**Background**
County plant-protection stations spray rice terraces, orchards and small fields that tractors can't enter. They buy by tender and need an electric crop-spraying multirotor drone that two people can carry to the field edge. Their crews already own 44.4 V, 22 Ah packs (200 × 130 × 104 mm, 6.1 kg, handle on one long side).

**Goals**
- Carry 16 litres (16 kg) of liquid.
- Fly a 0.16 h sortie on one pack, starting full and spraying empty. Rated power is 5,300 W with a full tank.
- Spray at least 4.5 L/min, with droplet size adjustable in flight.
- Peak thrust of at least 1.7 times full take-off weight.
- Fold and unfold by hand, without tools.

**Constraints**
- Open: within 2.1 m square, rotors turning. Folded: within 800 × 800 mm and 750 mm high, for a pickup bed.
- At most 27 kg with battery and empty tank.
- Survive a 3 g landing with a full tank, and a 50 N sideways knock on any spray head.
- Filler opening of at least 90 mm, for pouring from a bucket.
- Withstand pesticide, dust and splashing from every side (IPX4), at 0 to 40 °C.
- One action must cut the battery from every drive.
- 400 machines a year, at a tender price near €5,500 with one pack.
- The maker is a mid-sized equipment firm. It has presses, saws, lathes, mills, sheet-metal work, welding, printing and electronics assembly. Its regular suppliers cast, forge, extrude, mould, form and coat metals, plastics, rubber and composites.

---

**1. What the machine must lift**

The mass budget is 21.1 kg with battery, so 37.1 kg full. My sum of the pieces, with an aluminium frame, comes nearer 24.1 kg, an estimate until one is weighed. I therefore size for 40.1 kg, or 393 N.

- Hover: 393 / 4 = 98 N a rotor.
- Peak: 197 N a rotor, used as the structural load.
- Landing at 3 g: 3 × 393 / 4 = 295 N a leg.

**2. Four large rotors, not six small ones**

Six rotors inside 2.1 m, with 100 mm between tips, can be only about 650 mm across, giving 2.0 m² of disc. Four of 864 mm give 2.35 m² in 1,827 mm. Six would need about 8% more hover power and two more drives. The price of four is that losing one motor brings the machine down. The two opposite rotors that could still balance it turn the same way and would spin it, and their 2 × 190 = 380 N is less than its 393 N when full, so nobody may be under or near it in flight; the manual must set the distance before release.

The motors stand 681 mm from the centre and 963 mm apart, which leaves 99 mm between tips. Each blade is 398 mm from pivot to tip. Folded back along its arm, it ends short of the hinge 425 mm away.

**3. Direct drive**

At 98 N, a 0.586 m² disc needs 810 W in theory and about 1,250 W at 65% efficiency. That is 4.0 N m at 3,000 rpm, and an estimated 4.1 at the more heavily loaded rear pair, against the motor's rated 4.4 N m, so no reducer is planned. That is 7% in hand on estimates: a hover test at 40 °C must confirm it, or the motor must grow.

At 4,300 rpm the same sum asks 7.9 N m for 197 N, and the motor peaks at 7.6. I count on 190 N until a thrust stand says otherwise. At 100 rpm per volt, 4,300 rpm takes 43 V before losses, so the stand needs a real pack under load.

The motor is a bought stator and magnet set in our own turned housing, on two 6001 bearings. Its speed controller lies in an aluminium case directly beneath. A three-pole plug connects them as the motor is set down, and four screws from below release it for service.

**4. Blades that straighten themselves**

Each blade pulls about 3 kN at full speed. A 10 mm steel bush carries this into 1.5 mm deep seats in the hub plate and cap: 3,000 / (2 × 10 × 1.5) = 100 MPa, against 276 MPa yield for 6061-T6. The M5 bolt only clamps the stack. A disc spring gives enough friction to hold a parked blade.

With 1,600 blades of each hand a year, injection moulding in PA6-GF30 pays for its tools.

**5. Arms that fold flat, all the same way**

Folding the arms down fails at the rear. A spray head reaches 343 mm below its arm, but the hinge is only 256 mm from the centre, so the two heads would cross under the tank. The arms instead swing 128° about vertical pins. Folded, the machine measures about 690 × 660 mm.

A pin alone would carry 197 N × 0.425 m = 84 N m through narrow ears. A hand-turned collar with an M48 × 3 thread closes over the hinge's nose and wedges on a 15° cone, taking the bending off the pin. It leaves its thread after four turns and then slides clear.

Folded arms have no latch. Disc springs and friction washers give about 4 N m, so roughly 10 N at the pod moves an arm. For carrying and transport, a rubber strap hooked round the four pods holds them. With the machine on its side, an arm's weight turns it with about 4 / sin 25° = 9.5 N m, which is 5.5 more than the friction. That is 13 N at the pod, and takes about 15 N in the strap. A strap of 25 × 3 mm, 2.05 m long and stretched to the 2.46 m round the pods, pulls about 30 N by estimate. It isn't in the model yet; it must come in the box, and is taken off before the arms unfold.

**6. Aluminium for the frame**

Carbon tube and plate of the same sizes would save about 1.1 of 2.6 kg by estimate. The tender price decides for 6061 arm tubes, and 7075 plates and legs.

The 40/37 mm arm has a section modulus of 1,683 mm³. At the outer clamp, 197 N × 0.535 m = 105 N m gives 63 MPa. The dowel hole there lies in the most stressed fibre and may triple it to about 190 MPa, still below 276.

Two 2 mm plates sandwich eight clamps. The outer clamp of each arm sees 197 × 593 / 58 = 2,014 N, shared by two M4 bolts.

**7. Tank and battery between the legs**

A tank hung from the middle of the lower plate would bend the thin sheet. This one is held by four clamps on the legs, whose sockets meet the plate nearer the arm clamps, and it ties the legs against spreading. The battery slides in from behind onto a plate on the tank, over a 4.8 mm ridge, and two straps hold it. The crews' packs fit by size; which plug theirs carry must be asked of the buyer. The filler is at the front, clear of the pack.

On landing, each 18/15 mm leg sees 295 N × 106 mm = 31 N m at the tank clamp. Divided by 296 mm³, that is 105 MPa.

At 400 a year, rotational moulding in 3 mm HDPE suits the tank. Its one-piece hollow shape needs no seam, and its tool is cheaper than a blow mould. The filler neck has a 102 mm bore.

**8. Spinning discs for the spray**

A pressure nozzle ties droplet size to flow. A disc separates them, because its speed sets the droplets. Each of the two discs hangs beneath a rear rotor and takes half of the pump's 5 L/min.

At 14,000 rpm the liquid asks 0.0417 kg/s × 1,466 rad/s × (0.031 m)² = 0.059 N m, against 0.063 N m rated. That leaves only 0.004 N m for seal and air drag, so full flow at top speed has to be tested. Six 2 mm spouts feed each disc at 2.2 m/s.

**9. Power, leads and hoses**

Full-tank hover at the rated 5,300 W draws 119 A, and 135 A at 6.0 kW. An anti-spark plug in the lower plate feeds a heavy-copper board, and pulling it cuts every drive. Each arm has a 12 AWG pair running inside it, with a loose coil for the slack that folding takes.

Delivery hoses run under the rear arms. The electronics bay is closed by an edge seal, rubber arm boots and grommets. The controllers are potted under gaskets.

**10. Making**

- Laser cutting: centre plates, controller lids, the pump plate, and the bent battery plate and radar bracket.
- Routing: the phenolic electronics deck.
- Sawn tube: skids and stalks, and arms and legs, which are also drilled.
- Extruded sections, then machined: hinge halves, pod clamps and nozzle bodies. The section gives the rough ears, feet or flutes, which saves much of the milling.
- Turning: motor parts, lock sleeves and stalk flanges.
- Milling: arm clamps, leg sockets, hubs and controller cases.
- Injection moulding: blades, collars, skid tees, filler caps, lenses and spray parts. All need draft; collars and tees also need side cores.
- Vacuum forming: ASA canopy and belly, which need one-sided tools and sloping walls.
- Moulded rubber and foam: arm boots, cap tether and skid sleeves. The cap and lid gaskets are die-cut.
- Bought: motor sets, pump, flow meter, flight electronics, radar, camera, connectors, seals, straps and fasteners.

**11. Assembly and service**

1. Fit the seal, leg sockets, posts and battery socket to the lower plate.
2. Lay the stubs, with boots and hinge roots, on their clamp dowels. Bolt down the upper plate.
3. Lower the power board through the upper plate's window. It comes out the same way.
4. Add the legs and belly. Bring in the fitted tank, clamp it to the legs, and add the skids.
5. Build each pod on its arm, with a spray head under each rear one. Pin the arm and fit the propeller.
6. Mate the plugs, then fit the deck over them.
7. Close the canopy with four screws, strap in the battery and connect the hoses.

**12. Check against the brief**

| Target | Verdict |
|---|---|
| 16 litres | Met by estimate: about 17.7 L to the brim |
| 0.16 h sortie | To be tested; mean power near 4.5 kW uses about 720 of 977 Wh |
| 5,300 W, full tank | Missed if the machine weighs 40.1 kg: 5.3 × (40.1 / 37.1)^1.5 = 6.0 kW |
| 4.5 L/min, adjustable droplets | Disc speed sets the droplets in flight. Pump rated 5 L/min at 48 V, so about 5 × 43.2 / 48 = 4.5 on a low pack, with no margin; flow at the discs to be tested there, and a larger pump fitted if it falls short |
| Thrust 1.7 × weight | 4 × 190 / 393 = 1.9, but about 4 × 168 / 393 = 1.7 with the wider rotors, and missed with almost any added weight, unless finer pitch or stronger motors make it up; to be tested |
| Open 2.1 m | Met: 1,827 mm; about 2,059 mm with the wider rotors, to be checked once their weight is known |
| Folded 800 × 800 × 750 mm | Met: about 690 × 660 × 645 mm; to be checked with the longer arms of the wider rotors |
| Folding by hand | Met: collars and friction hinges need no tool |
| 27 kg empty | Met by estimate as drawn: 24.1 kg, or 12 kg for each of two carriers; wider rotors, longer arms and contactor must stay within the 2.9 kg left |
| 3 g landing | Legs 105 MPa, against about 500 for 7075-T6; tank inserts and skid ends to be tested |
| 50 N knock | Stalk 50 × 264 / 375 = 35 MPa, against 276; the path to the arm to be tested |
| Filler 90 mm | Met: 102 mm |
| IPX4, chemicals, temperature | To be tested, once the motor bearings have seals (6001-2RS) and the spray heads' bare aluminium channels are anodised |
| One-action cut-off | Met by the battery plug with the rotors stopped; missed while they turn, until the contactor is fitted |
| €5,500 | Not costed, which must be done with one pack before the tender; aluminium structure, hand folding, extruded blanks and formed covers serve it |

To return to 5.3 kW, the rotors must grow to about 864 × 6.0 / 5.3 = 980 mm, at a finer pitch. Open, that makes 2 × 980 + 99 = 2,059 mm, only 41 under the limit, and at the present pitch the motors would lift just 190 × 864 / 980 = 168 N each and need 4.1 × 980 / 864 = 4.7 N m to hover, over their rated 4.4, so the finer pitch or a larger motor must bring that right; the added weight, motor torque, peak thrust and folded size have to be worked out.

The weak spots are the missing latch on folded arms, fatigue at the arm's dowel holes, and bending at the blade roots. The last two need endurance tests; without their strap, folded arms may swing once the machine tilts beyond about 25°, and a transport test must show that the strap holds them on rough roads. There is also no stop switch apart from the radio's disarm command and the battery plug. Reaching for that plug puts hands among turning blades, so a contactor in the battery lead must open by a radio switch of its own, and no single fault may open it in flight, which would drop the machine; its rating and weight have to be worked out.

The model that follows still lacks the transport strap, the bearing seals, the anodised channels, the remote cut-off and the wider rotors, which all hold up its release.

design.py (build123d, millimetres) builds the pieces and their assembly, and ends with product, the parts list, where each made piece names the folder of its shop programs. Its other words: bodies: what moves as one, the first standing still; joins: how the copies of a body hold; joints: a tree, each at 0 in the pose drawn; stops: copies that meet at the end of a range; cables: drawn only; order: each copy with the way it comes from, and how far; show: about six seconds of the product at work; slings: cloth or cord fast to two bodies; carries: the load of its use; yearly: how many are made in a year; spec: the ratings, loads, sizes and flows of such a product; drives: what moves each axis; tools: tool points with their payload; balances: it walks, flies, swims or balances. Part 1 of 4:

FILE: design.py
"""Four-rotor folding spray drone, 16 litres: front toward -y, arms open and locked, blades spread."""
import math
from collections import namedtuple
from functools import cache

from build123d import *


# A drilled hole: its mouth, its direction, the drill and its depth; the thread and its depth; a reamer; a countersink.
Drill = namedtuple("Drill", "at along d depth tap tap_depth ream countersink", defaults=(0, 0, 0, 0))
UP, DOWN, RIGHT, LEFT, BACK, FRONT = (0, 0, 1), (0, 0, -1), (1, 0, 0), (-1, 0, 0), (0, 1, 0), (0, -1, 0)
BASE = (Align.CENTER, Align.CENTER, Align.MIN)
PITCH = {3: 0.5, 4: 0.7, 5: 0.8, 6: 1, 12: 1.75}
CORE = {3: 2.5, 4: 3.3, 5: 4.2}
CLEAR = {3: 3.4, 4: 4.5, 5: 5.5}
M3_COUNTERSINK = 6.8
DRAFT = 1
SQUEEZE, SPONGE_SQUEEZE = 0.2, 0.3  # of a seal's thickness: solid rubber, and closed-cell sponge
SLIP, LEAD_IN = 0.1, 0.7  # the play of a tube or pin in its hole, and the chamfer at the mouth


def sin(degrees):
    return math.sin(math.radians(degrees))


def cos(degrees):
    return math.cos(math.radians(degrees))


def tan(degrees):
    return math.tan(math.radians(degrees))


def polar(radius, degrees):
    return radius * cos(degrees), radius * sin(degrees)


def corners(x, y, about=(0, 0)):
    return [(about[0] + i * x, about[1] + j * y) for i, j in ((1, 1), (-1, 1), (-1, -1), (1, -1))]


def octagon(half_x, half_y, diagonal):
    """A rectangle whose corners are cut square to the arms, at that distance from the centre."""
    reach = diagonal * math.sqrt(2)
    return [(half_x, reach - half_x), (reach - half_y, half_y), (half_y - reach, half_y), (-half_x, reach - half_x),
            (-half_x, half_x - reach), (half_y - reach, -half_y), (reach - half_y, -half_y), (half_x, half_x - reach)]


def tapped(at, along, size, depth):
    """A tapped hole, drilled three pitches deeper than its thread."""
    return Drill(at, along, CORE[size], depth + 3 * PITCH[size], size, depth)


# ---------------------------------------------------------------- skeleton
ARM_Z = 529
MOTOR_R = 681
ARMS = {"front left": 225, "front right": 315, "rear right": 45, "rear left": 135}
PROP_ANGLES = (-32, 30, -47, 45)
BLADE_LAGS = ((4, -3), (-2, 0), (0, 3), (-2, 2))
SPINS = (1, -1, 1, -1)  # 1 is anticlockwise from above
REAR = (2, 3)  # the arms that carry nozzles
TUBE_D, TUBE_BORE = 40, 37
PIVOT_U, PIVOT_V, FOLD = 256, 26, 128  # u runs out along an arm, v toward the side that it folds to

# ---------------------------------------------------------------- centre frame
PLATE_T, LOWER_Z, UPPER_Z = 2, 500, 556
LOWER_HALF, LOWER_DIAGONAL, LOWER_R = (141, 160.5), 154.5, 5  # its edge runs 3.7 inside the canopy all round
UPPER_HALF, UPPER_DIAGONAL, UPPER_WINDOW = (130, 150), 153, (58, 74, 71)  # the power board lifts out through the window
LEAD_HOLE, LEAD_HOLE_D, BELLY_LEAD_D = (68, 0), 20, 32
TANK_LEADS = {"pump": (3.5, 0), "meter": (3, 5), "radar": (4, -5.5)}  # diameter, and y in the grommet
CLAMP_US, CLAMP_T, CLAMP_W, CLAMP_GAP, CLAMP_BOLT_V = (88, 146), 10, 60, 0.3, 24
CLAMP_H = (UPPER_Z - LOWER_Z - PLATE_T) / 2
CLAMP_DOWEL = (4, 10)  # through the crown of each half, into plate and stub: it sets the arm's roll and depth, and takes the shear
CLAMP_HOLES = [*[Drill((0, v, CLAMP_H), DOWN, CLEAR[4], CLAMP_H + 1) for v in (-CLAMP_BOLT_V, CLAMP_BOLT_V)],
               Drill((0, 0, CLAMP_H), DOWN, CLAMP_DOWEL[0] - 0.2, CLAMP_H - TUBE_D / 2 + 2, ream=CLAMP_DOWEL[0])]
CLAMP_DOWELS = [polar(u, a) for a in ARMS.values() for u in CLAMP_US]
CLAMP_BOLTS = [(u * cos(a) - v * sin(a), u * sin(a) + v * cos(a)) for a in ARMS.values() for u in CLAMP_US for v in (-CLAMP_BOLT_V, CLAMP_BOLT_V)]
DECK_T, DECK_SIZE, DECK_LIFT, DECK_POSTS = 2, (96, 190), 12, corners(30, 86)
DECK_Z = UPPER_Z + PLATE_T + DECK_LIFT
DECK_SLOTS, DECK_SLOT = [(0, -66), (0, 28)], (44, 14)
GPS_Y, GPS_LIFT, GPS_D, GPS_H, GPS_SCREW_X = 66, 40, 54, 14, 20
GPS_SCREWS = [(s * GPS_SCREW_X, GPS_Y) for s in (1, -1)]
BOARD_T, BOARD_HALF, BOARD_DIAGONAL, BOARD_LIFT, BOARD_SCREWS = 1.6, (52, 72), 66, 12, [*corners(14, 64), (-46, 0)]  # the fifth post stands by the battery's terminals
BOARD_HOLE, LAMP_BOARD_HOLE = 3.2, 2.4
BOARD_Z = LOWER_Z + PLATE_T + BOARD_LIFT
ARM_PLUG_U, ARM_PLUG_EYE, ARM_PLUG_POLE, SMALL_PLUG_POLE, SMALL_PLUG_PINS = 36, 20, 5.45, 2.5, 7.5
POLES = (-1, 1)  # the sides of an arm on which plus and minus lie: in its plug, along its tube and on its controller
SMALL_PLUGS = {"module": (0, -50), "pump": (36, 0), "right nozzle": (9, 50), "left nozzle": (-14, 50)}
SPEED_SOCKET = (0, 30)
BATTERY_PADS, TERMINAL, CABLE_LUG = {"plus": (-38, -8), "minus": (-38, 8)}, (10, 9), (1.5, 8, 19)  # the lug: its tongue's thickness, its barrel and its reach
BOARD_EYES = {4.5: list(BATTERY_PADS.values()),
              3.8: [(ARM_PLUG_EYE * cos(a) + s * ARM_PLUG_POLE * sin(a), ARM_PLUG_EYE * sin(a) - s * ARM_PLUG_POLE * cos(a)) for a in ARMS.values() for s in (1, -1)],
              2.7: [(x + s * SMALL_PLUG_POLE, y) for x, y in SMALL_PLUGS.values() for s in (1, -1)]}
XT90, XT30, BATTERY_PLUG = (40, 21, 10), (15.4, 5.2, 18), (11, 22, 44)  # mated pairs
BATTERY_PLUG_AT, BATTERY_PLUG_FLANGE, BATTERY_PLUG_SCREW_Y, BATTERY_PLUG_POLE = (-80, 0), (17, 40, 2), 15.5, 5.5
BATTERY_PLUG_SCREWS = [(BATTERY_PLUG_AT[0], s * BATTERY_PLUG_SCREW_Y) for s in (1, -1)]
CONTROLLER, CONTROLLER_Y = (46, 72, 16), -19
HUB, RECEIVER, SIDE_UNIT_X = (40, 60, 14), (38, 52, 14), 86
MODULE, MODULE_Y = (54, 39, 13), -108

# ---------------------------------------------------------------- canopy and belly
CANOPY_T, CANOPY_R, CANOPY_RIM = 2, 5, 490
SKIRT_Z, EAVES_Z = 480, 580
SKIRT_X, SKIRT_Y, EAVES_X, EAVES_Y, NOSE_X = 143, 163, 137, 155, 58
# Corners of the right half, CANOPY_R inside the skin.
CANOPY_POINTS = [(x, s * y, z) for s in (1, -1) for x, y, z in (
    (NOSE_X, SKIRT_Y, SKIRT_Z), (SKIRT_X, SKIRT_Y + NOSE_X - SKIRT_X, SKIRT_Z),
    (NOSE_X, EAVES_Y, EAVES_Z), (EAVES_X, EAVES_Y + NOSE_X - EAVES_X, EAVES_Z))] + [(NOSE_X, 0, 612)]
SPINE_X, SPINE_BEVEL, SPINE_CREST = 42, (11, 8), [(-118, 586), (-20, 640), (50, 635), (100, 631), (148, 574)]  # the bevel: its width and its fall
SPINE_POINTS = ([(SPINE_X + out, y, z - fall) for y, z in SPINE_CREST for out, fall in ((0, 0), SPINE_BEVEL)]
                + [(55, -140, 570), (55, 140, 570), (55, 0, 612), (55, 95, 590)])
SIDE_LEAN = math.degrees(math.atan((SKIRT_X - EAVES_X) / (EAVES_Z - SKIRT_Z)))
NOSE_LEAN = math.degrees(math.atan((SKIRT_Y - EAVES_Y) / (EAVES_Z - SKIRT_Z)))
BOOT_W, BOOT_H, BOOT_R, BOOT_U, BOOT_DEPTH, BOOT_T = 64, 58, 8, 153, 11, 3
BOOT_BORE, BOOT_SQUEEZE = 38, 0.4  # as moulded: it is stretched over the tube, and the canopy presses on it
POST_Y, POST_X, POST_W, POST_H, POST_SCREW_Z = 28, 133, 12, 24, 520
POST_SOLE, POST_STEP = (-5, 4), 2  # it steps over the gasket
AERIAL_Z, CAMERA_SCREW_Z, CAMERA_SCREW_X = 529, 520, 14
BELLY_T, BELLY_DEPTH, BELLY_R, BELLY_TAPER, BELLY_POSTS = 1.5, 10, 5, 25, corners(24, 134)
BELLY_DIAGONAL, BELLY_NOTCH_X, BELLY_NOTCH_W = 135, 80, 48
# The gasket's two lips grip the edge of the lower plate. The canopy's rim rides down the slope of its bulb and squeezes that by 1.5, and the boots stand on it
RIM_SEAL_GRIP, RIM_SEAL_LIP, RIM_SEAL_REACH, RIM_SEAL_LAND, RIM_SEAL_SLOPE = 3.4, 1.5, 5.3, 1, 35
BOOT_FOOT = LOWER_Z + PLATE_T + RIM_SEAL_LIP - BOOT_SQUEEZE - ARM_Z


def canopy_side(z):
    return SKIRT_X - (z - SKIRT_Z) * tan(SIDE_LEAN) + CANOPY_R / cos(SIDE_LEAN)


def canopy_nose(z):
    return -(SKIRT_Y - (z - SKIRT_Z) * tan(NOSE_LEAN) + CANOPY_R / cos(NOSE_LEAN))


def side_normal(side):
    return side * cos(SIDE_LEAN), 0, sin(SIDE_LEAN)


NOSE_NORMAL = (0, -cos(NOSE_LEAN), sin(NOSE_LEAN))
CANOPY_SCREWS = [Drill((s * canopy_side(POST_SCREW_Z), y, POST_SCREW_Z), tuple(-Vector(side_normal(s))), CLEAR[4], 4) for s in (1, -1) for y in (POST_Y, -POST_Y)]
AERIAL_HOLES = [Drill((s * canopy_side(AERIAL_Z), 0, AERIAL_Z), tuple(-Vector(side_normal(s))), 6.5, 4) for s in (1, -1)]
CAMERA_HOLES = [Drill((x, canopy_nose(CAMERA_SCREW_Z), CAMERA_SCREW_Z), tuple(-Vector(NOSE_NORMAL)), CLEAR[3], 4) for x in (CAMERA_SCREW_X, -CAMERA_SCREW_X)]
CAMERA_LEAD_HOLE = Drill((34, canopy_nose(511), 511), tuple(-Vector(NOSE_NORMAL)), 6, 4)
POST_FOOT = LOWER_Z + PLATE_T


def post_face(z):
    return canopy_side(POST_FOOT + z) - CANOPY_T / cos(SIDE_LEAN) - POST_X


POST_HOLES = [tapped((0, 0, 0), UP, 3, 9), tapped(tuple(Vector(CANOPY_SCREWS[0].at) + Vector(CANOPY_SCREWS[0].along) * CANOPY_T - Vector(POST_X, POST_Y, POST_FOOT)), CANOPY_SCREWS[0].along, 4, 15)]
CAMERA, CAMERA_AT, CAMERA_TILT, CAMERA_LAMP_X = (100, 30, 28), (0, -189, 505), 15, 34
CAMERA_PLACE = Pos(CAMERA_AT) * Rot(CAMERA_TILT, 0, 0)
CAMERA_BROW = (46, 8, 6)  # the bevel over the lens: width, depth, height
MOUNT_W, MOUNT_SLOPE, MOUNT_T, MOUNT_FRONT, MOUNT_SCREWS = 56, 26, 4, -2, [(-7, 8), (7, 8)]
MOUNT_HOLES = [Drill((x, y, CAMERA[2] / 2 + MOUNT_T), DOWN, CLEAR[3], MOUNT_T + 1) for x, y in MOUNT_SCREWS]
MOUNT_BACK = (0, -cos(NOSE_LEAN + CAMERA_TILT), sin(NOSE_LEAN + CAMERA_TILT))  # the nose's normal, as the camera sees it
MOUNT_HOLES += [tapped(tuple((CAMERA_PLACE.inverse() * Pos(h.at)).position), MOUNT_BACK, 3, 7) for h in CAMERA_HOLES]

# ---------------------------------------------------------------- landing gear
SKID_X, SKID_Z, SKID_D, SKID_BORE, SKID_END = 310, 21, 20, 17, 268
LEG_Y, LEG_LEAN, LEG_D, LEG_BORE = 64, 22.5, 18, 15
LEG_SPAN = (LOWER_Z - SKID_Z) / cos(LEG_LEAN)  # from the skid's axis to the lower plate
LEG_START, LEG_STOP = SKID_D / 2, 12  # the tube ends this far from each
LEG_UP = (-sin(LEG_LEAN), 0, cos(LEG_LEAN))
SOCKET_W, SOCKET_FLANGE, SOCKET_FLANGE_T, SOCKET_HALF, SOCKET_L, SOCKET_BOLT = 28, (-26, 29), 8, 12.5, 48, 34
SOCKET_SCREWS = [(x, y) for x in (-20, 22) for y in (-7, 7)]
TEE_L, TEE_WALL, TEE_BRANCH, TEE_BOLT = 40, 3, 42, 31
SLEEVE_D, SLEEVE_END_T, SLEEVE_HOLE, SLEEVE_R = 42, 8, 12, 6
SLEEVE_BORE = 19.2  # stretched over the skid
SLEEVE_L = SKID_END - LEG_Y - TEE_L / 2
LEG_L = LEG_SPAN - LEG_START - LEG_STOP
LEG_HOLES = [Drill((0, -LEG_D / 2, z - LEG_START), BACK, CLEAR[4], LEG_D + 1) for z in (TEE_BOLT, LEG_SPAN - SOCKET_BOLT)]
TEE_HOLES = [Drill((0, -LEG_D / 2 - TEE_WALL, TEE_BOLT), BACK, CLEAR[4], LEG_D + 2 * TEE_WALL + 1)]


def leg_x(z):
    return SKID_X - (z - SKID_Z) * tan(LEG_LEAN)


def on_leg(up, out=0):
    """(x, z) of a point so far up a right-hand leg, and so far outside its axis."""
    return -up * sin(LEG_LEAN) + out * cos(LEG_LEAN), up * cos(LEG_LEAN) + out * sin(LEG_LEAN)


def beside_leg(up, out, y):
    return on_leg(up, out)[0], y, on_leg(up, out)[1]


SOCKET_HOLES = [Drill(beside_leg(-SOCKET_L, 0, 0), LEG_UP, LEG_D + SLIP, SOCKET_L - LEG_STOP, countersink=LEG_D + SLIP + 2 * LEAD_IN),
                Drill(beside_leg(-SOCKET_BOLT, 0, -SOCKET_W / 2), BACK, CLEAR[4], SOCKET_W + 1),
                *[tapped((x, y, 0), DOWN, 4, 11) for x, y in SOCKET_SCREWS]]

# ---------------------------------------------------------------- tank
TANK_T, TANK_R, TANK_TOP, TANK_SEAT, TANK_FLOOR = 3, 10, 366, 276, 190
# Corners of the right half, TANK_R inside the skin.
TANK_POINTS = [(136, -122, TANK_TOP - TANK_R), (93, -158, TANK_TOP - TANK_R), (136, 160, TANK_TOP - TANK_R), (104, 186, TANK_TOP - TANK_R),
               (114, -186, 320), (66, -196, 322), (174, -116, TANK_SEAT), (174, 146, TANK_SEAT), (124, 192, TANK_SEAT),
               (78, -178, 230), (168, -118, 262), (168, 146, 262), (66, -90, TANK_FLOOR + TANK_R), (66, 146, TANK_FLOOR + TANK_R)]
FILLER_AT, FILLER_TILT = (0, -222, 347), 8
FILLER_PLACE = Pos(FILLER_AT) * Rot(FILLER_TILT, 0, 0)
SNOUT_POINTS = [tuple((FILLER_PLACE * Pos(x, y, -TANK_R)).position) for x, y in ((63, 72), (63, -44), (38, -68))] + [(60, -150, TANK_SEAT + TANK_R), (57, -246, TANK_SEAT + TANK_R)]
SCOOP_R, SCOOP_TAPER = 74, 25
RECESSES = [(96, -126, 6), (46, -116, 12)]  # half width of the floor, its front end, its depth
POCKET_X, POCKET_W = 146, 34  # where the tank sits on its clamps
SEAT_X = 160
INSERT_D, INSERT_L, INSERT_HOLE = 5, 6, 8
SHELF_X, SHELF_YS, SHELF_T, SHELF_SIZE, SHELF_CORNER = 123, (78, 140), 2, (266, 123), (30, 44)
SHELF_LIP_W, SHELF_LIP_H, SHELF_R, SHELF_PLAY = 120, 14, 2, 0.5  # the pack stops against a lip at the front
SHELF_SLOPE, SHELF_RAMPS = 30, (8, 7)  # it slides in from behind over a round ridge, with 10 to spare under the belly's screws
SHELF_RIDGE = (2 * SHELF_R + SHELF_T) * (1 - cos(SHELF_SLOPE)) + SHELF_RAMPS[0] * sin(SHELF_SLOPE)
SHELF_SLOT, PUMP_PLATE_HOLE, M4_WASHER_T = (8, 5), 5.5, 0.8  # they take up 1% of scatter in the tank's shrinkage
SPARE_INSERTS = [(s * x, y) for s in (1, -1) for x, y in ((SHELF_X, -62), (58, -148))]
RADAR, RADAR_Y, RADAR_DROP, RADAR_SCREWS = (56, 18, 58), -214, 37, corners(20, 20)
BRACKET_T, BRACKET_R, BRACKET_W, BRACKET_H, BRACKET_TOP, BRACKET_SCREW = 2, 2, 88, 68, 30, (36, -19)
PUMP_Y, PUMP_PLATE, PUMP_INSERTS, PUMP_SCREWS = 96, (136, 104, 3), corners(60, 42), corners(20, 30, (-14, 0))
PUMP, PUMP_BELL, METER, METER_SCREWS = (56, 84, 40), (46, 24), (28, 44, 26), [(36, -12), (36, 12)]
SUMP_Y = -60  # forward, where the last liquid gathers in flight
TANK_INSERTS = ([((x, y, TANK_SEAT), DOWN) for x, y in corners(SEAT_X, LEG_Y)]
                + [((s * SHELF_X, y, TANK_TOP), UP) for s in (1, -1) for y in SHELF_YS]
                + [((s * BRACKET_SCREW[0], RADAR_Y + BRACKET_SCREW[1], TANK_SEAT), DOWN) for s in (1, -1)]
                + [((x, PUMP_Y + y, TANK_FLOOR), DOWN) for x, y in PUMP_INSERTS]
                + [((x, y, TANK_TOP), UP) for x, y in SPARE_INSERTS])
NECK_THREAD, NECK_PITCH, NECK_BORE, NECK_SPIGOT, NECK_FLANGE, NECK_FLANGE_T, NECK_H = 115, 3, 102, 108, 144, 7, 28
CAP_D, CAP_T, CAP_H, CAP_LOBES, CAP_LOBE_D, GASKET_T = 119.5, 3, 23, 12, 122, 3
NECK_BEAD, CAP_RING, CAP_RIB = (106, 110), 96, (2.4, 1.2)  # the neck seals on a narrow land
CAP_TOP = NECK_H + (1 - SPONGE_SQUEEZE) * GASKET_T + CAP_T
NECK_RELIEF, BREATHER_HOLE, CAP_BOSS, CAP_TURNS = 1.5 * NECK_PITCH, 12.2, (17, 2.6), 7  # the tether's eye swivels on the boss
TETHER_BOW = (30, 44, 16)  # where it leaves the cap, where its crest begins, and its height: the slack for the cap's rise
TETHER_W, TETHER_T, TETHER_EYE, TETHER_FOOT, TETHER_SCREWS = 16, 2, 26, (30, 8), [(-11, -67), (11, -67)]
NECK_HOLES = [Drill((x, y, NECK_FLANGE_T), DOWN, 1.8, 5.5) for x, y in TETHER_SCREWS]
SUMP_THREAD, SUMP_PITCH, SUMP_BORE, SUMP_SPIGOT, SUMP_FLANGE, SUMP_L = 40, 2, 28, 34, (54, 4), 18
SUMP_CAP_D, SUMP_CAP_H, SUMP_CAP_T, STRAINER_T, OUTLET = 56, 23, 9, 2, (14, 1.5)
SUMP_FLUTES, SUMP_FLUTE_D, SUMP_FLUTE_DEPTH, SUMP_FLUTE_L = 8, 14, 4, 15
SUMP_RELIEF = 1.5 * SUMP_PITCH
SUMP_CAP_Z = TANK_FLOOR - SUMP_L - (1 - SQUEEZE) * STRAINER_T - SUMP_CAP_T
BATTERY, BATTERY_Y, STRAP_YS, STRAP_W, STRAP_T = (200, 130, 104), 88, (-32, 28), 25, 1.5
BATTERY_HANDLE, BATTERY_HANDLE_BAR, BATTERY_HANDLE_Z = (120, 36, 16), 10, 56  # on its rear face: width, reach and height
HANGER_W, HANGER_HALF, HANGER_EAR, HANGER_SPAN, HANGER_TAB_T, HANGER_SLIT = 24, 12.5, 19, (-10, 20), 6, 2
HANGER_TAB = SEAT_X - leg_x(TANK_SEAT)
HANGER_PINCH = [(-3, 14), (13, 14)]
HANGER_HOLES = [Drill(beside_leg(HANGER_SPAN[1], 0, 0), tuple(-Vector(LEG_UP)), LEG_D + SLIP, HANGER_SPAN[1] - HANGER_SPAN[0] + 1, countersink=LEG_D + SLIP + 2 * LEAD_IN),
                Drill((HANGER_TAB, 0, 0), DOWN, CLEAR[4], HANGER_TAB_T + 1),
                *[tapped(beside_leg(*p, HANGER_W / 2), FRONT, 4, HANGER_W / 2) for p in HANGER_PINCH],
                *[Drill(beside_leg(*p, -HANGER_W / 2), BACK, CLEAR[4], HANGER_W / 2 - 1) for p in HANGER_PINCH]]

# ---------------------------------------------------------------- folding joint, measured along u from its pivot
STUB_U, HARNESS_D = (80, 232), 12
ROOT_START, ROOT_D, ROOT_BORE, ROOT_FLAT, ROOT_EAR_Z, ROOT_EAR_R = -96, 50, 40.1, -8, 20.5, 9
ROOT_SLOT, ROOT_SHOULDER, ROOT_END, ROOT_BOLTS, ROOT_FLARE = -11, 18, 64, (-76, -44), (-56, -22)
ROOT_COUNTERBORE, PIN_SEAT, ROOT_SCREW_U = (8, 0.5), (13, 0.25), -60  # the seats are faced closer than the stop pin's shoulder is long, so its nut can't pinch the fork
# The hinge pin's nut draws two nested disc springs down to 1300 N, and they pinch the fork on two friction washers. That gives 4 N m: a folded arm stays put to 25 degrees of tilt, and 10 N at the pod moves it.
FRICTION_WASHER, HINGE_SPRING, HINGE_SPRINGS_H = (18, 12.2, 1.5), (12.5, 6.2, 0.7, 1), 1.5  # the spring: outside, bore, thickness and free height
NOSE_D, LOCK_THREAD, LOCK_PITCH, LOCK_TURNS = 49.6, 48, 3, 13
PIN_D, LUG_EAR_R = 6, 8  # hinge pin and stop pin are the same shoulder screw
STOP_U, STOP_SEAT_R, STOP_SEAT_DEPTH = 12, 3.2, 1  # folded, the stop pin lies in a round seat in each ear of the lug
STOP_AT = tuple(Vector(0, PIVOT_V) + Vector(polar(STOP_U, FOLD)) + Vector(polar(LUG_EAR_R - STOP_SEAT_DEPTH + PIN_D / 2, FOLD + 90)))[:2]
STOP_SEAT = (STOP_U, PIVOT_V + LUG_EAR_R - STOP_SEAT_DEPTH + STOP_SEAT_R)
BUSH_D, BUSH_L, BUSH_FLANGE = 8, 8, (12, 1)
LUG_D, LUG_BORE, LUG_EAR_Z, LUG_START, LUG_SHOULDER, LUG_END, LUG_SCREW = 39.8, 29, (11, ROOT_EAR_Z - FRICTION_WASHER[2]), 3, 16, 56, 22
LUG_FLARE = 1.2  # the bore's mouth, over which the harness bends
LOCK_SLEEVE, LOCK_CONE, LOCK_CONE_L = (66, 86), 15, 2.5  # the collar wedges on a cone at the end of the nose, which is its only stop
LOCK_THREAD_L, LOCK_PILOT, LOCK_SCREW_Z = 11, 44.3, 14.5  # along the sleeve: its thread, then a plain pilot with two set screws that stand in the tube
LOCK_RING, LOCK_GROOVE = (42, 1.5), (16.8, 18.8)  # an O-ring in the pilot drags on the collar and keeps it from shaking loose
COLLAR_START, COLLAR_LIP, COLLAR_D, COLLAR_WING, COLLAR_RIBS, COLLAR_RELIEF = 27, 2, 56, (48, 5, 5), 11, 1.5 * LOCK_PITCH
COLLAR_L, COLLAR_PLAIN, COLLAR_BORE = LOCK_SLEEVE[1] + 1 - COLLAR_START, LOCK_SLEEVE[0] + LOCK_PITCH / 2 - COLLAR_START, NOSE_D + SLIP
COLLAR_PILOT = LOCK_SLEEVE[0] + LOCK_THREAD_L + COLLAR_RELIEF - COLLAR_START
COLLAR_SCREWS = corners(COLLAR_D / 2 + 2.6, 16, (0, (COLLAR_L + COLLAR_LIP) / 2))  # as (x, z), in the grips
LOCK_SLEEVE_HOLES = [tapped((s * LOCK_PILOT / 2, 0, LOCK_SCREW_Z), (-s, 0, 0), 3, 3.5) for s in (1, -1)]
PINS = [(0, PIVOT_V), STOP_AT]
ROOT_HOLES = [*[Drill((*p, ROOT_D / 2), DOWN, PIN_D - 0.2, ROOT_D + 1, ream=PIN_D) for p in PINS],
              *[tapped((u, 0, s * ROOT_D / 2), (0, 0, -s), 4, 7) for u in ROOT_BOLTS for s in (1, -1)], tapped((ROOT_SCREW_U, ROOT_D / 2, 0), FRONT, 3, 7)]
# Dowels and screws end flush with the stub's bore, which stays clear for the harness.
STUB_HOLES = [Drill((u - STUB_U[0], 0, s * TUBE_D / 2), (0, 0, -s), CLAMP_DOWEL[0] + SLIP, 3) for u in (*CLAMP_US, *(PIVOT_U + u for u in ROOT_BOLTS)) for s in (1, -1)]
STUB_HOLES += [Drill((PIVOT_U + ROOT_SCREW_U - STUB_U[0], TUBE_D / 2, 0), FRONT, 3 + SLIP, 3)]
LUG_PIN_HOLE = Drill((0, PIVOT_V, LUG_EAR_Z[1]), DOWN, BUSH_D - 0.2, 2 * LUG_EAR_Z[1] + 1, ream=BUSH_D)
LUG_SCREW_HOLE = tapped((LUG_SCREW, TUBE_BORE / 2, 0), FRONT, 3, 6)

# ---------------------------------------------------------------- power pod: x out along the arm from the motor's axis, z up from the arm's
POD_X, POD_D, POD_W, POD_DECK, POD_TUBE_END = (-51, 41), 47, 55, (17, 22.5), 12
POD_SLIT, POD_LEG, POD_FOOT, POD_FOOT_W, POD_FOOT_X, POD_KEEL = 2, 6, (-38, -33), 34, (-40, 20), -24
POD_PINCH, POD_PINCH_Z, POD_PINS, LENS_SCREW = (-44, -17, 10), -27.5, (-12, 4), 6
POD_SCREWS, POD_LEAD_X, POD_LEAD_D, NOZZLE_SCREWS = corners(22, 23), 21, 16, corners(12, 12)
POD_CORE, POD_LENS_SEAT = 36, 29.5  # as extruded; bored from both ends, it leaves a shoulder for the tube
POD_COUNTERBORE, NOZZLE_LEAD_HOLE = 8, Drill((POD_LEAD_X + 5, 0, POD_KEEL), UP, 7, 6.5)
POD_HOLES = [*[tapped((x, POD_LEG, POD_PINCH_Z), FRONT, 3, POD_LEG) for x in POD_PINCH],
             *[Drill((x, -POD_LEG, POD_PINCH_Z), BACK, CLEAR[3], POD_LEG - 0.5) for x in POD_PINCH],
             *[tapped((x, s * POD_D / 2, 0), (0, -s, 0), 3, 6) for x in (*POD_PINS, POD_X[1] - LENS_SCREW) for s in (1, -1)],
             Drill((POD_LEAD_X, 0, POD_DECK[1]), DOWN, POD_LEAD_D, 6), NOZZLE_LEAD_HOLE]
POD_FOOT_HOLES = [tapped((x, y, POD_FOOT[0]), UP, 3, 6.5) for x, y in NOZZLE_SCREWS]
ARM_START = PIVOT_U + LUG_SHOULDER
ARM_L = MOTOR_R + POD_TUBE_END - ARM_START
ARM_HOLES = [Drill((LUG_SCREW - LUG_SHOULDER, TUBE_D / 2, 0), FRONT, CLEAR[3], 3),
             *[Drill((LOCK_SLEEVE[0] + LOCK_SCREW_Z - LUG_SHOULDER, 0, s * TUBE_D / 2), (0, 0, -s), 3 + SLIP, 3) for s in (1, -1)],
             *[Drill((MOTOR_R + x - ARM_START, s * TUBE_D / 2, 0), (0, -s, 0), 3.1, 3) for x in POD_PINS for s in (1, -1)]]
CASE_X, CASE_H, CASE_WALL, CASE_R, LID_T = (-85, 41), 16.5, 2.5, 4, 2
LID_SCREWS = [(-80, 22.5), (-80, -22.5)]
# The resin is poured level with a rebate in the rim. A sponge gasket lies on both: the lid squeezes it all round, and the phase plug squeezes it on the socket round each pin
LID_REBATE, LID_GASKET_T, LID_PLAY = (1, 2.2), 3, 0.5
ESC_DOWEL, ESC_DOWELS = (2, 6), [(-70, 20.5), (-13.5, -20.5)]  # drilled in one set-up with the motor's screw holes, they hold the phase socket within 0.2 of its place
CASE_HOLES = [*[Drill((x, y, CASE_H), DOWN, CLEAR[4], CASE_H + 1) for x, y in POD_SCREWS],
              *[tapped((x, y, CASE_H), DOWN, 3, 8) for x, y in LID_SCREWS], Drill((POD_LEAD_X, 0, CASE_H), DOWN, POD_LEAD_D, CASE_H + 1),
              *[Drill((x, y, CASE_WALL), DOWN, ESC_DOWEL[0] - 0.2, CASE_WALL + 0.5, ream=ESC_DOWEL[0]) for x, y in ESC_DOWELS]]
CASE_FINS, CASE_FIN_PITCH, CASE_FIN_GROOVE, CASE_FIN_LEAN = 22, 4.6, (2, 0.6), 45
LID_GROOVES, LID_GROOVE_X, LID_GROOVE = [4 * k for k in range(-4, 5)], (-81, -54), (2, 0.5)
ESC_X, ESC_W, ESC_R, ESC_PAD_T = (-81, 10), 35, 3, 1
ESC_HALF = [(-81, 14.5), (-78, 17.5), (-75.3, 17.5), (-74.5, 18.3), (-74.5, 21), (-71.5, 24), (-30.5, 24), (-27.5, 21), (-27.5, 18.3), (-26.7, 17.5),
            (-17.3, 17.5), (-16.5, 18.3), (-16.5, 21), (-13.5, 24), (13, 24), (16, 21), (16, 11), (12, 11), (10, 9)]  # it spreads into the bays of the case
ESC_OUTLINE = ESC_HALF + [(x, -y) for x, y in ESC_HALF[::-1]]
ESC_Z, POTTING_Z = POD_DECK[1] + CASE_WALL + ESC_PAD_T, POD_DECK[1] + CASE_H - LID_REBATE[1]
PHASE_X, PHASE_PITCH, PHASE_PIN, PHASE_BOSS, PHASE_SOCKET, PHASE_BAR = -35, 11.5, 4, 8, (6.5, 30, 9.5), (9, 32)  # the motor plugs in as it is set down
ESC_PADS = {"supply": [(6.5, s * 4) for s in POLES], "signal": [(13.8, 13), (13.8, 15.5)], "lamp": [(13.8, -13), (13.8, -15.5)], "phases": [(PHASE_X, k * PHASE_PITCH) for k in (1, 0, -1)]}
ESC_HIGH_X, ESC_LOW_X, ESC_CAN_PITCH = PHASE_X - 10, PHASE_X + 10.7, 11.2
ESC_PARTS = {"cans": ((10.6, 10.6, 10.6), [(-72.5, ESC_CAN_PITCH * k) for k in (-1, 0, 1)] + [(-59, ESC_CAN_PITCH * k) for k in (-1.5, -0.5, 0.5, 1.5)]),
             "transistors": ((12, 10.2, 2.5), [(x, y) for _, y in ESC_PADS["phases"] for x in (ESC_HIGH_X, ESC_LOW_X)]),
             "ceramics": ((2.6, 3.3, 2.6), [(3.4 * k - 50.2, side * 20.6) for side in (1, -1) for k in range(6)]), "coil": ((6.1, 6.1, 4.6), [(9.9, -19.6)])}  # the large ones: size and places
POD_LEADS = {"supply": (4.5, [(0.5, s * 2.9) for s in POLES]), "signal": (3, [(-4.5, 0)]), "lamp": (1.4, [(5.2, 1.1), (5.2, -1.1)])}  # diameter, and places in the grommet
LENS_D, LENS_H, LENS_T, LENS_SPIGOT, LENS_TAB, LENS_BOSS_X, LAMP_BOARD_D = 44, 15, 2, (39.8, 11), (16, 34, 9), 11, 33
LENS_RIBS, LENS_RIB, LENS_RIB_Z = 12, (3.2, 2), (4, 13)
LAMP_PADS = [(-4.5, 2), (-4.5, -2)]
LAMP_VOLTS, LAMP_AMPS, LAMP_LIMIT = 12, 0.054, 51  # ohms in the controller, ahead of the lamp's leads
LENS_HOLES = [Drill((0, s * LENS_SPIGOT[0] / 2, -LENS_SCREW), (0, -s, 0), 3.1, 4) for s in (1, -1)]

# ---------------------------------------------------------------- motor: z up from the underside of its base
MOTOR_Z = POD_DECK[1] + CASE_H + LID_T
BASE_D, BASE_T, STATOR_SEAT, STATOR_Z, STATOR_D, SLOTS, MAGNETS = 98, 6, 44, (10, 29), 95, 36, 42
END_TURNS, AIR_GAP = 1.5, 0.4  # the end turns stand 2.5 over the base's floor, where the motor's screws end
BASE_RIM, BASE_NOTCHES, BASE_NOTCH_W, BASE_STEP = (94, 2), 16, 10, 50  # the rim: its bore and its height over the floor
BEARING, BEARING_ZS = (12, 28, 8), (7, 20)  # two 6001
BASE_TOP = BEARING_ZS[1] + BEARING[2]
BASE_VENTS, BASE_VENT_R, BASE_VENT_D = (0, 75, 105, 255, 285), 37, 12
BASE_HOLES = [*[tapped((x, y, 0), UP, 4, BASE_T + 1.5) for x, y in POD_SCREWS], *[Drill((*polar(BASE_VENT_R, a), 0), UP, BASE_VENT_D, BASE_T + 1) for a in BASE_VENTS],
              *[Drill((x, y, 0), UP, PHASE_BOSS, BASE_T + 1) for x, y in ESC_PADS["phases"]]]
CAN_D, CAN_BORE, CAN_Z, MOTOR_H = 102, 99.4, (9, 31), 38
BELL_T, BELL_SPIGOT_Z, BELL_RIM, BELL_BOSS, BELL_VENTS, BELL_VENT = 3, 29.2, 96, 42, 18, (11, 3)
BELL_NOSE = BEARING[0] + 4.6  # bears on the inner ring alone
SHAFT_HEAD, SHAFT_HEAD_Z, PRESS, BOND = 18, (36, 40), 0.03, 0.04  # the press only centres the bell; the shaft's head and screw hold it
HUB_SCREWS = corners(7, 15.5)
BELL_HOLES = [tapped((x, y, CAN_Z[1]), UP, 4, 8.5) for x, y in HUB_SCREWS]

# ---------------------------------------------------------------- propeller: z up from the top of the motor
BLADE_PIVOT, BLADE_EYE, BLADE_T, BLADE_BUSH, BLADE_BUSH_L, WASHER_T = 34, 30, 8, 10, 14, 1
HUB_T, HUB_BAR, HUB_CAP_T, HUB_BLOCK, HUB_COUNTERBORE, HUB_RIB, HUB_BEVEL = 9, 22, 4.5, 36, (9, 6), (14, 1.5), 1
# Each blade pulls 3 kN at full speed. Its bush stands in seats in plate and cap, which take that in double shear, and the bolt only clamps the three solid.
# A disc spring on a shim sets the blade's friction, 0.6 N m. It is pressed 0.35 of its 0.65 of travel, with 220 N, so that the stack may stray 0.2 either way
BLADE_SPRING, BLADE_SPRING_H, BLADE_SHIM = (20, 10.2, 0.5, 1.15), 0.8, (16, BLADE_BUSH + 0.1, 0.2)
HUB_GAP = BLADE_T + 2 * WASHER_T + BLADE_SHIM[2] + BLADE_SPRING_H
HUB_SEAT, HUB_BLOCK_H = (BLADE_BUSH + 0.04, (BLADE_BUSH_L - HUB_GAP) / 2), HUB_GAP - 0.5
BLADE_SWING, BLADE_LAND = 98, 0.8
BLADE_RAMP, BLADE_CORING = (2, 1.2), (18, 24, 1.8)  # a ring is cored out of each face of the eye, under the washers: its bore, outside and depth
# From the pivot: leading edge, trailing edge, pitch angle, thickness, camber, droop, and how sharp the tail is (0.5 is round).
BLADE_ROWS = [(0, 13, -13, 0, 5.5, 0, 0, 0.5), (16, 14, -14, 0, 5.5, 0, 0, 0.5), (34, 15, -18, 6, 5.4, 0.3, 0, 0.7), (56, 19, -30, 14, 5, 1, 0, 0.9),
              (80, 23, -41, 18, 4.6, 1.8, 0, 1), (106, 25, -45, 17.5, 4.4, 2.2, 0, 1), (135, 24, -41, 15.5, 4.3, 2.1, 0, 1), (170, 22, -36, 13.5, 4.1, 1.9, 0, 1),
              (210, 20, -31, 11.5, 3.8, 1.7, -0.5, 1), (250, 18, -27, 10, 3.5, 1.5, -1, 1), (290, 16, -24, 9, 3.1, 1.3, -1.5, 1), (325, 15, -21, 8, 2.8, 1.1, -2, 1),
              (355, 13, -17, 7.5, 2.5, 0.9, -2.5, 1), (380, 10, -14, 7, 2.1, 0.6, -3, 1), (398, 5, -10, 6.5, 1.6, 0.3, -3.5, 1)]

# ---------------------------------------------------------------- nozzle: z up from the top of its body, x toward the drone
STALK_D, STALK_BORE, STALK_GAP, FLANGE_D, FLANGE_T, STALK_SEAT = 20, 17, 15, 46, 10, 2
FLANGE_BOSS, STALK_SLEEVE = (25, 10), (23, 19, 72)  # the sleeve: outside, bore before it is stretched on, and length
NOZZLE_DROP = 236  # under the pod's foot
NOZZLE_D, NOZZLE_H, NOZZLE_BORE, NOZZLE_FLOOR, NOZZLE_RING = 46, 33, 30.4, 5, 19
NOZZLE_FLUTES, NOZZLE_FLUTE, NOZZLE_PLAIN = 27, (2, 0.8), 48  # the wall is left plain over so many degrees at the channel
NOZZLE_LEAD_D, NOZZLE_POCKET = 14, 5.8  # the motor's end stands in a pocket of the cap, and presses on the grommet's flange
NOZZLE_DRAIN = Drill((*polar(NOZZLE_D / 2, 120), NOZZLE_FLOOR - NOZZLE_H + 1.5), (*polar(-1, 120), 0), 2.5, 8.5)
NOZZLE_CAP_T, NOZZLE_BOSS, NOZZLE_ANGLES, CHANNEL_D, CHANNEL_SEAL = 10, (26, 28), (60, 180, 300), 3, (6.2, 1.2)
SPINNER, SPINNER_SHAFT, SPINNER_SCREWS, LIP_SEAL = (30, 33), 5, [(0, 9.5), (0, -9.5)], (11, 4)
SHROUD_D, SHROUD_T, SHROUD_CONE, SHROUD_H, SHROUD_BORE = 84, 2, 12, 20, 12
# A gallery round the shaft shares the liquid among six spouts, which pour it at 2.2 m/s into a well at the disc's hub. It climbs the well's side as a film, and every rib gets its share
FEED_R, FEED_W, FEED_DEPTH, FEED_T, FEED_PILOT_H, FEED_PLAY = 11.7, 5.2, 5, 1.5, 1.5, 0.2
SPOUTS, SPOUT_D, SPOUT_BORE, SPOUT_L = [polar(FEED_R, a) for a in range(30, 360, 60)], 4.2, 2, 8
FEED_Z, FEED_BORE, SPOUT_DROP = -NOZZLE_H - SHROUD_T, 2 * (FEED_R - FEED_T) - FEED_W, FEED_DEPTH + FEED_T + SPOUT_L
DISC_D, DISC_T, DISC_Z, DISC_HUB, DISC_RIBS, DISC_FLAT = 64, 2, -63, (9, 11), 24, 1.5
DISC_FLOOR, DISC_WELL, DISC_DISH = 15, 23, 4  # the well: its radius at the floor and at the ribs, and its depth
STALK_L = NOZZLE_DROP - STALK_GAP - STALK_SEAT - NOZZLE_CAP_T
FLANGE_HOLES = [Drill((x, y, FLANGE_T), DOWN, CLEAR[3], FLANGE_T + 1) for x, y in NOZZLE_SCREWS]
NOZZLE_CAP_HOLES = [*[Drill((*polar(NOZZLE_RING, a), 0), UP, CLEAR[3], NOZZLE_CAP_T + 1) for a in NOZZLE_ANGLES],
                    tapped((NOZZLE_RING, 0, NOZZLE_CAP_T), DOWN, 5, 5.8), Drill((NOZZLE_RING, 0, 0), UP, CHANNEL_D, 4)]
NOZZLE_HOLES = [*[tapped((*polar(NOZZLE_RING, a), z), way, 3, 8) for a in NOZZLE_ANGLES for z, way in ((0, DOWN), (-NOZZLE_H, UP))],
                Drill((NOZZLE_RING, 0, 0), DOWN, CHANNEL_D, NOZZLE_H + 1)]
SPINNER_HOLES = [Drill((x, y, -NOZZLE_H), UP, CLEAR[3], NOZZLE_FLOOR + 1, countersink=M3_COUNTERSINK) for x, y in SPINNER_SCREWS]


# ================================================================ shared features
def outline(points, plane=Plane.XY, radius=0, hollows=(), hollow_radius=0):
    """A closed outline with rounded corners; those listed as hollows take the cutter's radius."""
    with BuildSketch(plane) as sketch:
        with BuildLine():
            Polyline(*points, close=True)
        make_face()
        if radius:
            for corner in points:
                fillet(sketch.vertices().sort_by_distance(corner)[0], hollow_radius if corner in hollows else radius)
    return sketch.sketch


def half_section(points):
    """The section of a round piece, from (radius, z) points."""
    return outline(points, Plane.XZ)


def ring_section(bore, outside, z0, z1):
    return half_section([(bore / 2, z0), (outside / 2, z0), (outside / 2, z1), (bore / 2, z1)])


def thread_relief(thread, pitch, z0, z1, inside):
    """The groove that a threading tool runs out into, in the part that is being built."""
    across = (thread - 2 * pitch, thread + 0.4) if inside else (thread - 1.4 * pitch, thread + 1)
    revolve(ring_section(*across, z0, z1), Axis.Z, mode=Mode.SUBTRACT)


def drill(holes):
    """Cuts drilled holes, with their points, in the part that is being built. Threads are plain, at the major diameter."""
    for h in holes:
        r, mouth = (h.ream or h.d) / 2, max(h.tap, h.ream, h.d) / 2
        steps = [(mouth, -0.01), (mouth, h.tap_depth), (r, h.tap_depth)] if h.tap else [(r, -0.01)]
        if h.countersink:
            steps = [(h.countersink / 2, -0.01), (h.countersink / 2, 0), (r, h.countersink / 2 - r)]
        plane = Plane(h.at, z_dir=h.along)
        section = outline([(0, -0.01), *steps, (r, h.depth), (0, h.depth + r / tan(59))], Plane(h.at, plane.x_dir, -plane.y_dir))
        revolve(section, Axis(h.at, h.along), mode=Mode.SUBTRACT)


def faceted(points, radius):
    """The convex body over these corners and their mirror images, grown by the radius of its edges."""
    with BuildPart() as body:
        ConvexPolyhedron([(s * x, y, z) for x, y, z in points for s in (1, -1)])
        offset(amount=radius, kind=Kind.ARC)
    return body.part


def tube(outside, bore, length, holes=(), plane=Plane.XY):
    with BuildPart() as part:
        with BuildSketch(plane):
            Circle(outside / 2)
            Circle(bore / 2, mode=Mode.SUBTRACT)
        extrude(amount=length)
        drill(holes)
    return part.part


# ================================================================ centre frame
LEG_TOPS = [(s * (leg_x(LOWER_Z) + x), t * LEG_Y + y) for s in (1, -1) for t in (1, -1) for x, y in SOCKET_SCREWS]
LOWER_PLATE_HOLES = {CLEAR[4]: CLAMP_BOLTS + LEG_TOPS, CLAMP_DOWEL[0] + SLIP: CLAMP_DOWELS, CLEAR[3]: BOARD_SCREWS + BELLY_POSTS + corners(POST_X, POST_Y) + BATTERY_PLUG_SCREWS}
UPPER_PLATE_HOLES = {CLEAR[4]: CLAMP_BOLTS, CLAMP_DOWEL[0] + SLIP: CLAMP_DOWELS, CLEAR[3]: DECK_POSTS}
UPPER_LIGHTS, UPPER_LIGHT = [(0, 119), (0, -119)], (90, 30)
DECK_HOLES = {CLEAR[3]: DECK_POSTS + GPS_SCREWS}


def screw_holes(table):
    for d, points in table.items():
        with Locations(*points):
            Circle(d / 2, mode=Mode.SUBTRACT)


def lower_outline(out=0):
    return outline(octagon(*(v + out for v in (*LOWER_HALF, LOWER_DIAGONAL))), radius=LOWER_R + out)


@cache
def make_lower_plate():
    with BuildPart() as plate:
        with BuildSketch():
            add(lower_outline())
            with Locations(LEAD_HOLE):
                Circle(LEAD_HOLE_D / 2, mode=Mode.SUBTRACT)
            with Locations(BATTERY_PLUG_AT):
                RectangleRounded(BATTERY_PLUG[0] + 0.4, BATTERY_PLUG[1] + 0.4, 4, mode=Mode.SUBTRACT)
            screw_holes(LOWER_PLATE_HOLES)
        extrude(amount=PLATE_T)
    return plate.part


@cache
def make_upper_plate():
    with BuildPart() as plate:
        with BuildSketch():
            add(outline(octagon(*UPPER_HALF, UPPER_DIAGONAL), radius=10))
            add(outline(octagon(*UPPER_WINDOW), radius=4), mode=Mode.SUBTRACT)
            with Locations(*UPPER_LIGHTS):
                SlotOverall(*UPPER_LIGHT, mode=Mode.SUBTRACT)
            screw_holes(UPPER_PLATE_HOLES)
        extrude(amount=PLATE_T)
    return plate.part


@cache
def make_deck():
    with BuildPart() as deck:
        with BuildSketch():
            RectangleRounded(*DECK_SIZE, 16)
            with Locations(*DECK_SLOTS):
                SlotOverall(*DECK_SLOT, mode=Mode.SUBTRACT)
            screw_holes(DECK_HOLES)
        extrude(amount=DECK_T)
    return deck.part


def arm_clamp_section():
    with BuildSketch() as section:
        with Locations((0, (CLAMP_H + CLAMP_GAP) / 2)):
            RectangleRounded(CLAMP_W, CLAMP_H - CLAMP_GAP, 1)
        Circle(TUBE_D / 2, mode=Mode.SUBTRACT)
    return section.sketch


@cache
def make_arm_clamp():  # half of a clamp
    with BuildPart() as clamp:
        extrude(Plane.YZ * arm_clamp_section(), CLAMP_T / 2, both=True)
        drill(CLAMP_HOLES)
    return clamp.part

def canopy_post_section():
    back, toe = POST_SOLE
    return outline([(back, 0), (toe, 0), (toe, POST_STEP), (post_face(POST_STEP), POST_STEP), (post_face(POST_H), POST_H), (back, POST_H)])


@cache
def make_canopy_post():
    with BuildPart() as post:
        extrude(Plane.XZ * canopy_post_section(), POST_W / 2, both=True)
        drill(POST_HOLES)
    return post.part


@cache
def make_power_board():
    with BuildPart() as board:
        with BuildSketch():
            add(outline(octagon(*BOARD_HALF, BOARD_DIAGONAL)))
            screw_holes({BOARD_HOLE: BOARD_SCREWS, **BOARD_EYES})
        extrude(amount=BOARD_T)
    return board.part


@cache
def canopy_skin(depth):
    """The closed body that lies this deep under the canopy's outside, with the rim on z = 0."""
    with BuildPart() as skin:
        with Locations((0, 0, -CANOPY_RIM)):
            add(faceted(CANOPY_POINTS, CANOPY_R - depth))
            add(faceted(SPINE_POINTS, CANOPY_R - depth))
    return skin.part


def from_rim(holes):
    return [h._replace(at=(*h.at[:2], h.at[2] - CANOPY_RIM)) for h in holes]


CANOPY_HOLES = from_rim([*CANOPY_SCREWS, *AERIAL_HOLES, *CAMERA_HOLES, CAMERA_LEAD_HOLE])
NOTCH_W, NOTCH_TOP = BOOT_W - 2 * BOOT_SQUEEZE, ARM_Z - CANOPY_RIM + BOOT_H / 2 - BOOT_SQUEEZE


@cache
def make_canopy():
    with BuildPart() as canopy:
        add(canopy_skin(0))
        add(canopy_skin(CANOPY_T), mode=Mode.SUBTRACT)
        split(bisect_by=Plane.XY)
        for angle in ARMS.values():
            with BuildSketch(Plane((*polar(BOOT_U - 10, angle), 0), polar(1, angle + 90), polar(1, angle))):
                RectangleRounded(NOTCH_W, 2 * NOTCH_TOP, BOOT_R - BOOT_SQUEEZE)
            extrude(amount=30, mode=Mode.SUBTRACT)
        drill(CANOPY_HOLES)
    return canopy.part


@cache
def belly_skin(depth):
    """The belly upside down, as it is formed: the lower plate on z = 0."""
    top, inset = BELLY_DEPTH + BELLY_T - BELLY_R, BELLY_R + 1
    rows = [(-10, inset - 10 * tan(BELLY_TAPER)), (top, inset + top * tan(BELLY_TAPER))]
    points = [(x, y, z) for z, i in rows for x, y in octagon(LOWER_HALF[0] - i, LOWER_HALF[1] - i, BELLY_DIAGONAL - i) if x > 0]
    return faceted(points, BELLY_R - depth)


def belly_openings():
    with BuildSketch() as openings:
        with Locations(*corners(BELLY_NOTCH_X + 50, LEG_Y)):
            RectangleRounded(100, BELLY_NOTCH_W, 6)
        with Locations(LEAD_HOLE, BATTERY_PLUG_AT):
            Circle(BELLY_LEAD_D / 2)
    return openings.sketch


@cache
def make_belly():
    with BuildPart() as belly:
        add(belly_skin(0))
        add(belly_skin(BELLY_T), mode=Mode.SUBTRACT)
        split(bisect_by=Plane.XY.offset(RIM_SEAL_LIP))
        with BuildSketch():
            add(belly_openings())
            with Locations(*BELLY_POSTS):
                Circle(CLEAR[3] / 2)
        extrude(amount=2 * BELLY_DEPTH, mode=Mode.SUBTRACT)
    return belly.part


@cache
def make_arm_boot():
    with BuildPart() as boot:
        with BuildSketch():
            with Locations((0, -BOOT_H / 2)):
                RectangleRounded(BOOT_W, 2 * BOOT_H, BOOT_R)
            Circle(BOOT_BORE / 2, mode=Mode.SUBTRACT)
        extrude(amount=BOOT_DEPTH)
        with BuildSketch(Plane.XY.offset(BOOT_T)), Locations((0, -BOOT_H / 2)):
            RectangleRounded(BOOT_W - 2 * BOOT_T, 2 * (BOOT_H - BOOT_T), BOOT_R - BOOT_T - 1)
        extrude(amount=BOOT_DEPTH, mode=Mode.SUBTRACT)
        split(bisect_by=Plane.ZX.offset(BOOT_FOOT))
    return boot.part


def camera_mount_section():
    """In the camera's own y and z: it lies on the camera's top and back, and against the nose."""
    back, top = CAMERA[1] / 2, CAMERA[2] / 2
    _, y, z = MOUNT_HOLES[-1].at

    def nose(height):
        return y + (height - z) * tan(NOSE_LEAN + CAMERA_TILT), height

    return outline([(MOUNT_FRONT, top), (back, top), (back, 0), nose(0), nose(top + MOUNT_T), (MOUNT_FRONT + MOUNT_T, top + MOUNT_T), (MOUNT_FRONT, top + 2)])


@cache
def make_camera_mount():
    with BuildPart() as mount:
        extrude(Plane.YZ * camera_mount_section(), MOUNT_W / 2, both=True)
        shoulders = [(s * (MOUNT_W / 2 - z * tan(MOUNT_SLOPE)), z) for s, z in ((1, -1), (1, CAMERA[2]), (-1, CAMERA[2]), (-1, -1))]
        extrude(outline(shoulders, Plane.XZ), MOUNT_W, both=True, mode=Mode.INTERSECT)
        drill(MOUNT_HOLES)
    return mount.part


# ================================================================ landing gear
@cache
def make_leg():
    return tube(LEG_D, LEG_BORE, LEG_L, LEG_HOLES)


@cache
def make_skid():
    return tube(SKID_D, SKID_BORE, 2 * (SKID_END - SLEEVE_END_T))


def leg_socket_section():
    under = [(SOCKET_FLANGE_T * tan(LEG_LEAN) + s * SOCKET_HALF / cos(LEG_LEAN), -SOCKET_FLANGE_T) for s in (1, -1)]
    return outline([(SOCKET_FLANGE[0], 0), (SOCKET_FLANGE[0], -SOCKET_FLANGE_T), under[1], on_leg(-SOCKET_L, -SOCKET_HALF), on_leg(-SOCKET_L, SOCKET_HALF),
                    under[0], (SOCKET_FLANGE[1], -SOCKET_FLANGE_T), (SOCKET_FLANGE[1], 0)], radius=1.5, hollows=under, hollow_radius=5.5)


@cache
def make_leg_socket():
    with BuildPart() as socket:
        extrude(Plane.XZ * leg_socket_section(), SOCKET_W / 2, both=True)
        drill(SOCKET_HOLES)
    return socket.part


@cache
def tee_cores():
    """The bores of a tee, drafted: the skid's two halves along y, and the leg's along z."""
    cores = []
    for plane, d, length in ((Plane.XZ, SKID_D, TEE_L / 2), (Plane.ZX, SKID_D, TEE_L / 2), (Plane.XY, LEG_D - 0.05, TEE_BRANCH)):
        with BuildPart(plane) as core:
            Cone(d / 2 + 0.05, d / 2 + 0.05 + length * tan(0.6), length, align=BASE)
        cores.append(core.part)
    return [*cores[:2], cores[2] - cores[:2]]


@cache
def make_skid_tee(holes=True):
    with BuildPart() as tee:
        Cylinder(SKID_D / 2 + TEE_WALL, TEE_L, rotation=(90, 0, 0))
        Cylinder(LEG_D / 2 + TEE_WALL, TEE_BRANCH, align=BASE)
        add(tee_cores(), mode=Mode.SUBTRACT)
        drill(TEE_HOLES if holes else [])
    return tee.part


@cache
def make_skid_sleeve():
    with BuildPart() as sleeve:
        Cylinder(SLEEVE_D / 2, SLEEVE_L, align=BASE)
        fillet(sleeve.edges().filter_by(GeomType.CIRCLE), SLEEVE_R)
        Cylinder(SLEEVE_BORE / 2, SLEEVE_L - SLEEVE_END_T, align=BASE, mode=Mode.SUBTRACT)
        Cylinder(SLEEVE_HOLE / 2, SLEEVE_L, align=BASE, mode=Mode.SUBTRACT)
    return sleeve.part


def tank_clamp_section():
    low, high = HANGER_SPAN
    armpit, shoulder = (HANGER_TAB + 10, -HANGER_TAB_T), (-HANGER_HALF / cos(LEG_LEAN), 0)
    return outline([(HANGER_TAB - 8, 0), (HANGER_TAB - 8, -HANGER_TAB_T), armpit, on_leg(low, -HANGER_HALF), on_leg(low, HANGER_EAR),
                    on_leg(high, HANGER_EAR), on_leg(high, -HANGER_HALF), shoulder], radius=2, hollows=(armpit, shoulder), hollow_radius=4.4)


@cache
def make_tank_clamp():
    with BuildPart() as clamp:
        extrude(Plane.XZ * tank_clamp_section(), HANGER_W / 2, both=True)
        drill(HANGER_HOLES)
        slit = outline([on_leg(up, out) for up, out in ((-20, 0), (-20, 30), (40, 30), (40, 0))], Plane.XZ)
        extrude(slit, HANGER_SLIT / 2, both=True, mode=Mode.SUBTRACT)
    return clamp.part


# ================================================================ tank
@cache
def tank_pockets(depth):
    with BuildPart() as pockets:
        with BuildSketch(Plane.XY.offset(TANK_SEAT + depth)):
            with Locations(*corners(POCKET_X + 40, LEG_Y)):
                RectangleRounded(80 + 2 * depth, POCKET_W + 2 * depth, 8 + depth)
        extrude(amount=TANK_FLOOR - TANK_SEAT - 10)
        fillet(pockets.edges().group_by(Axis.Z)[-1], 3 + depth)
    return pockets.part
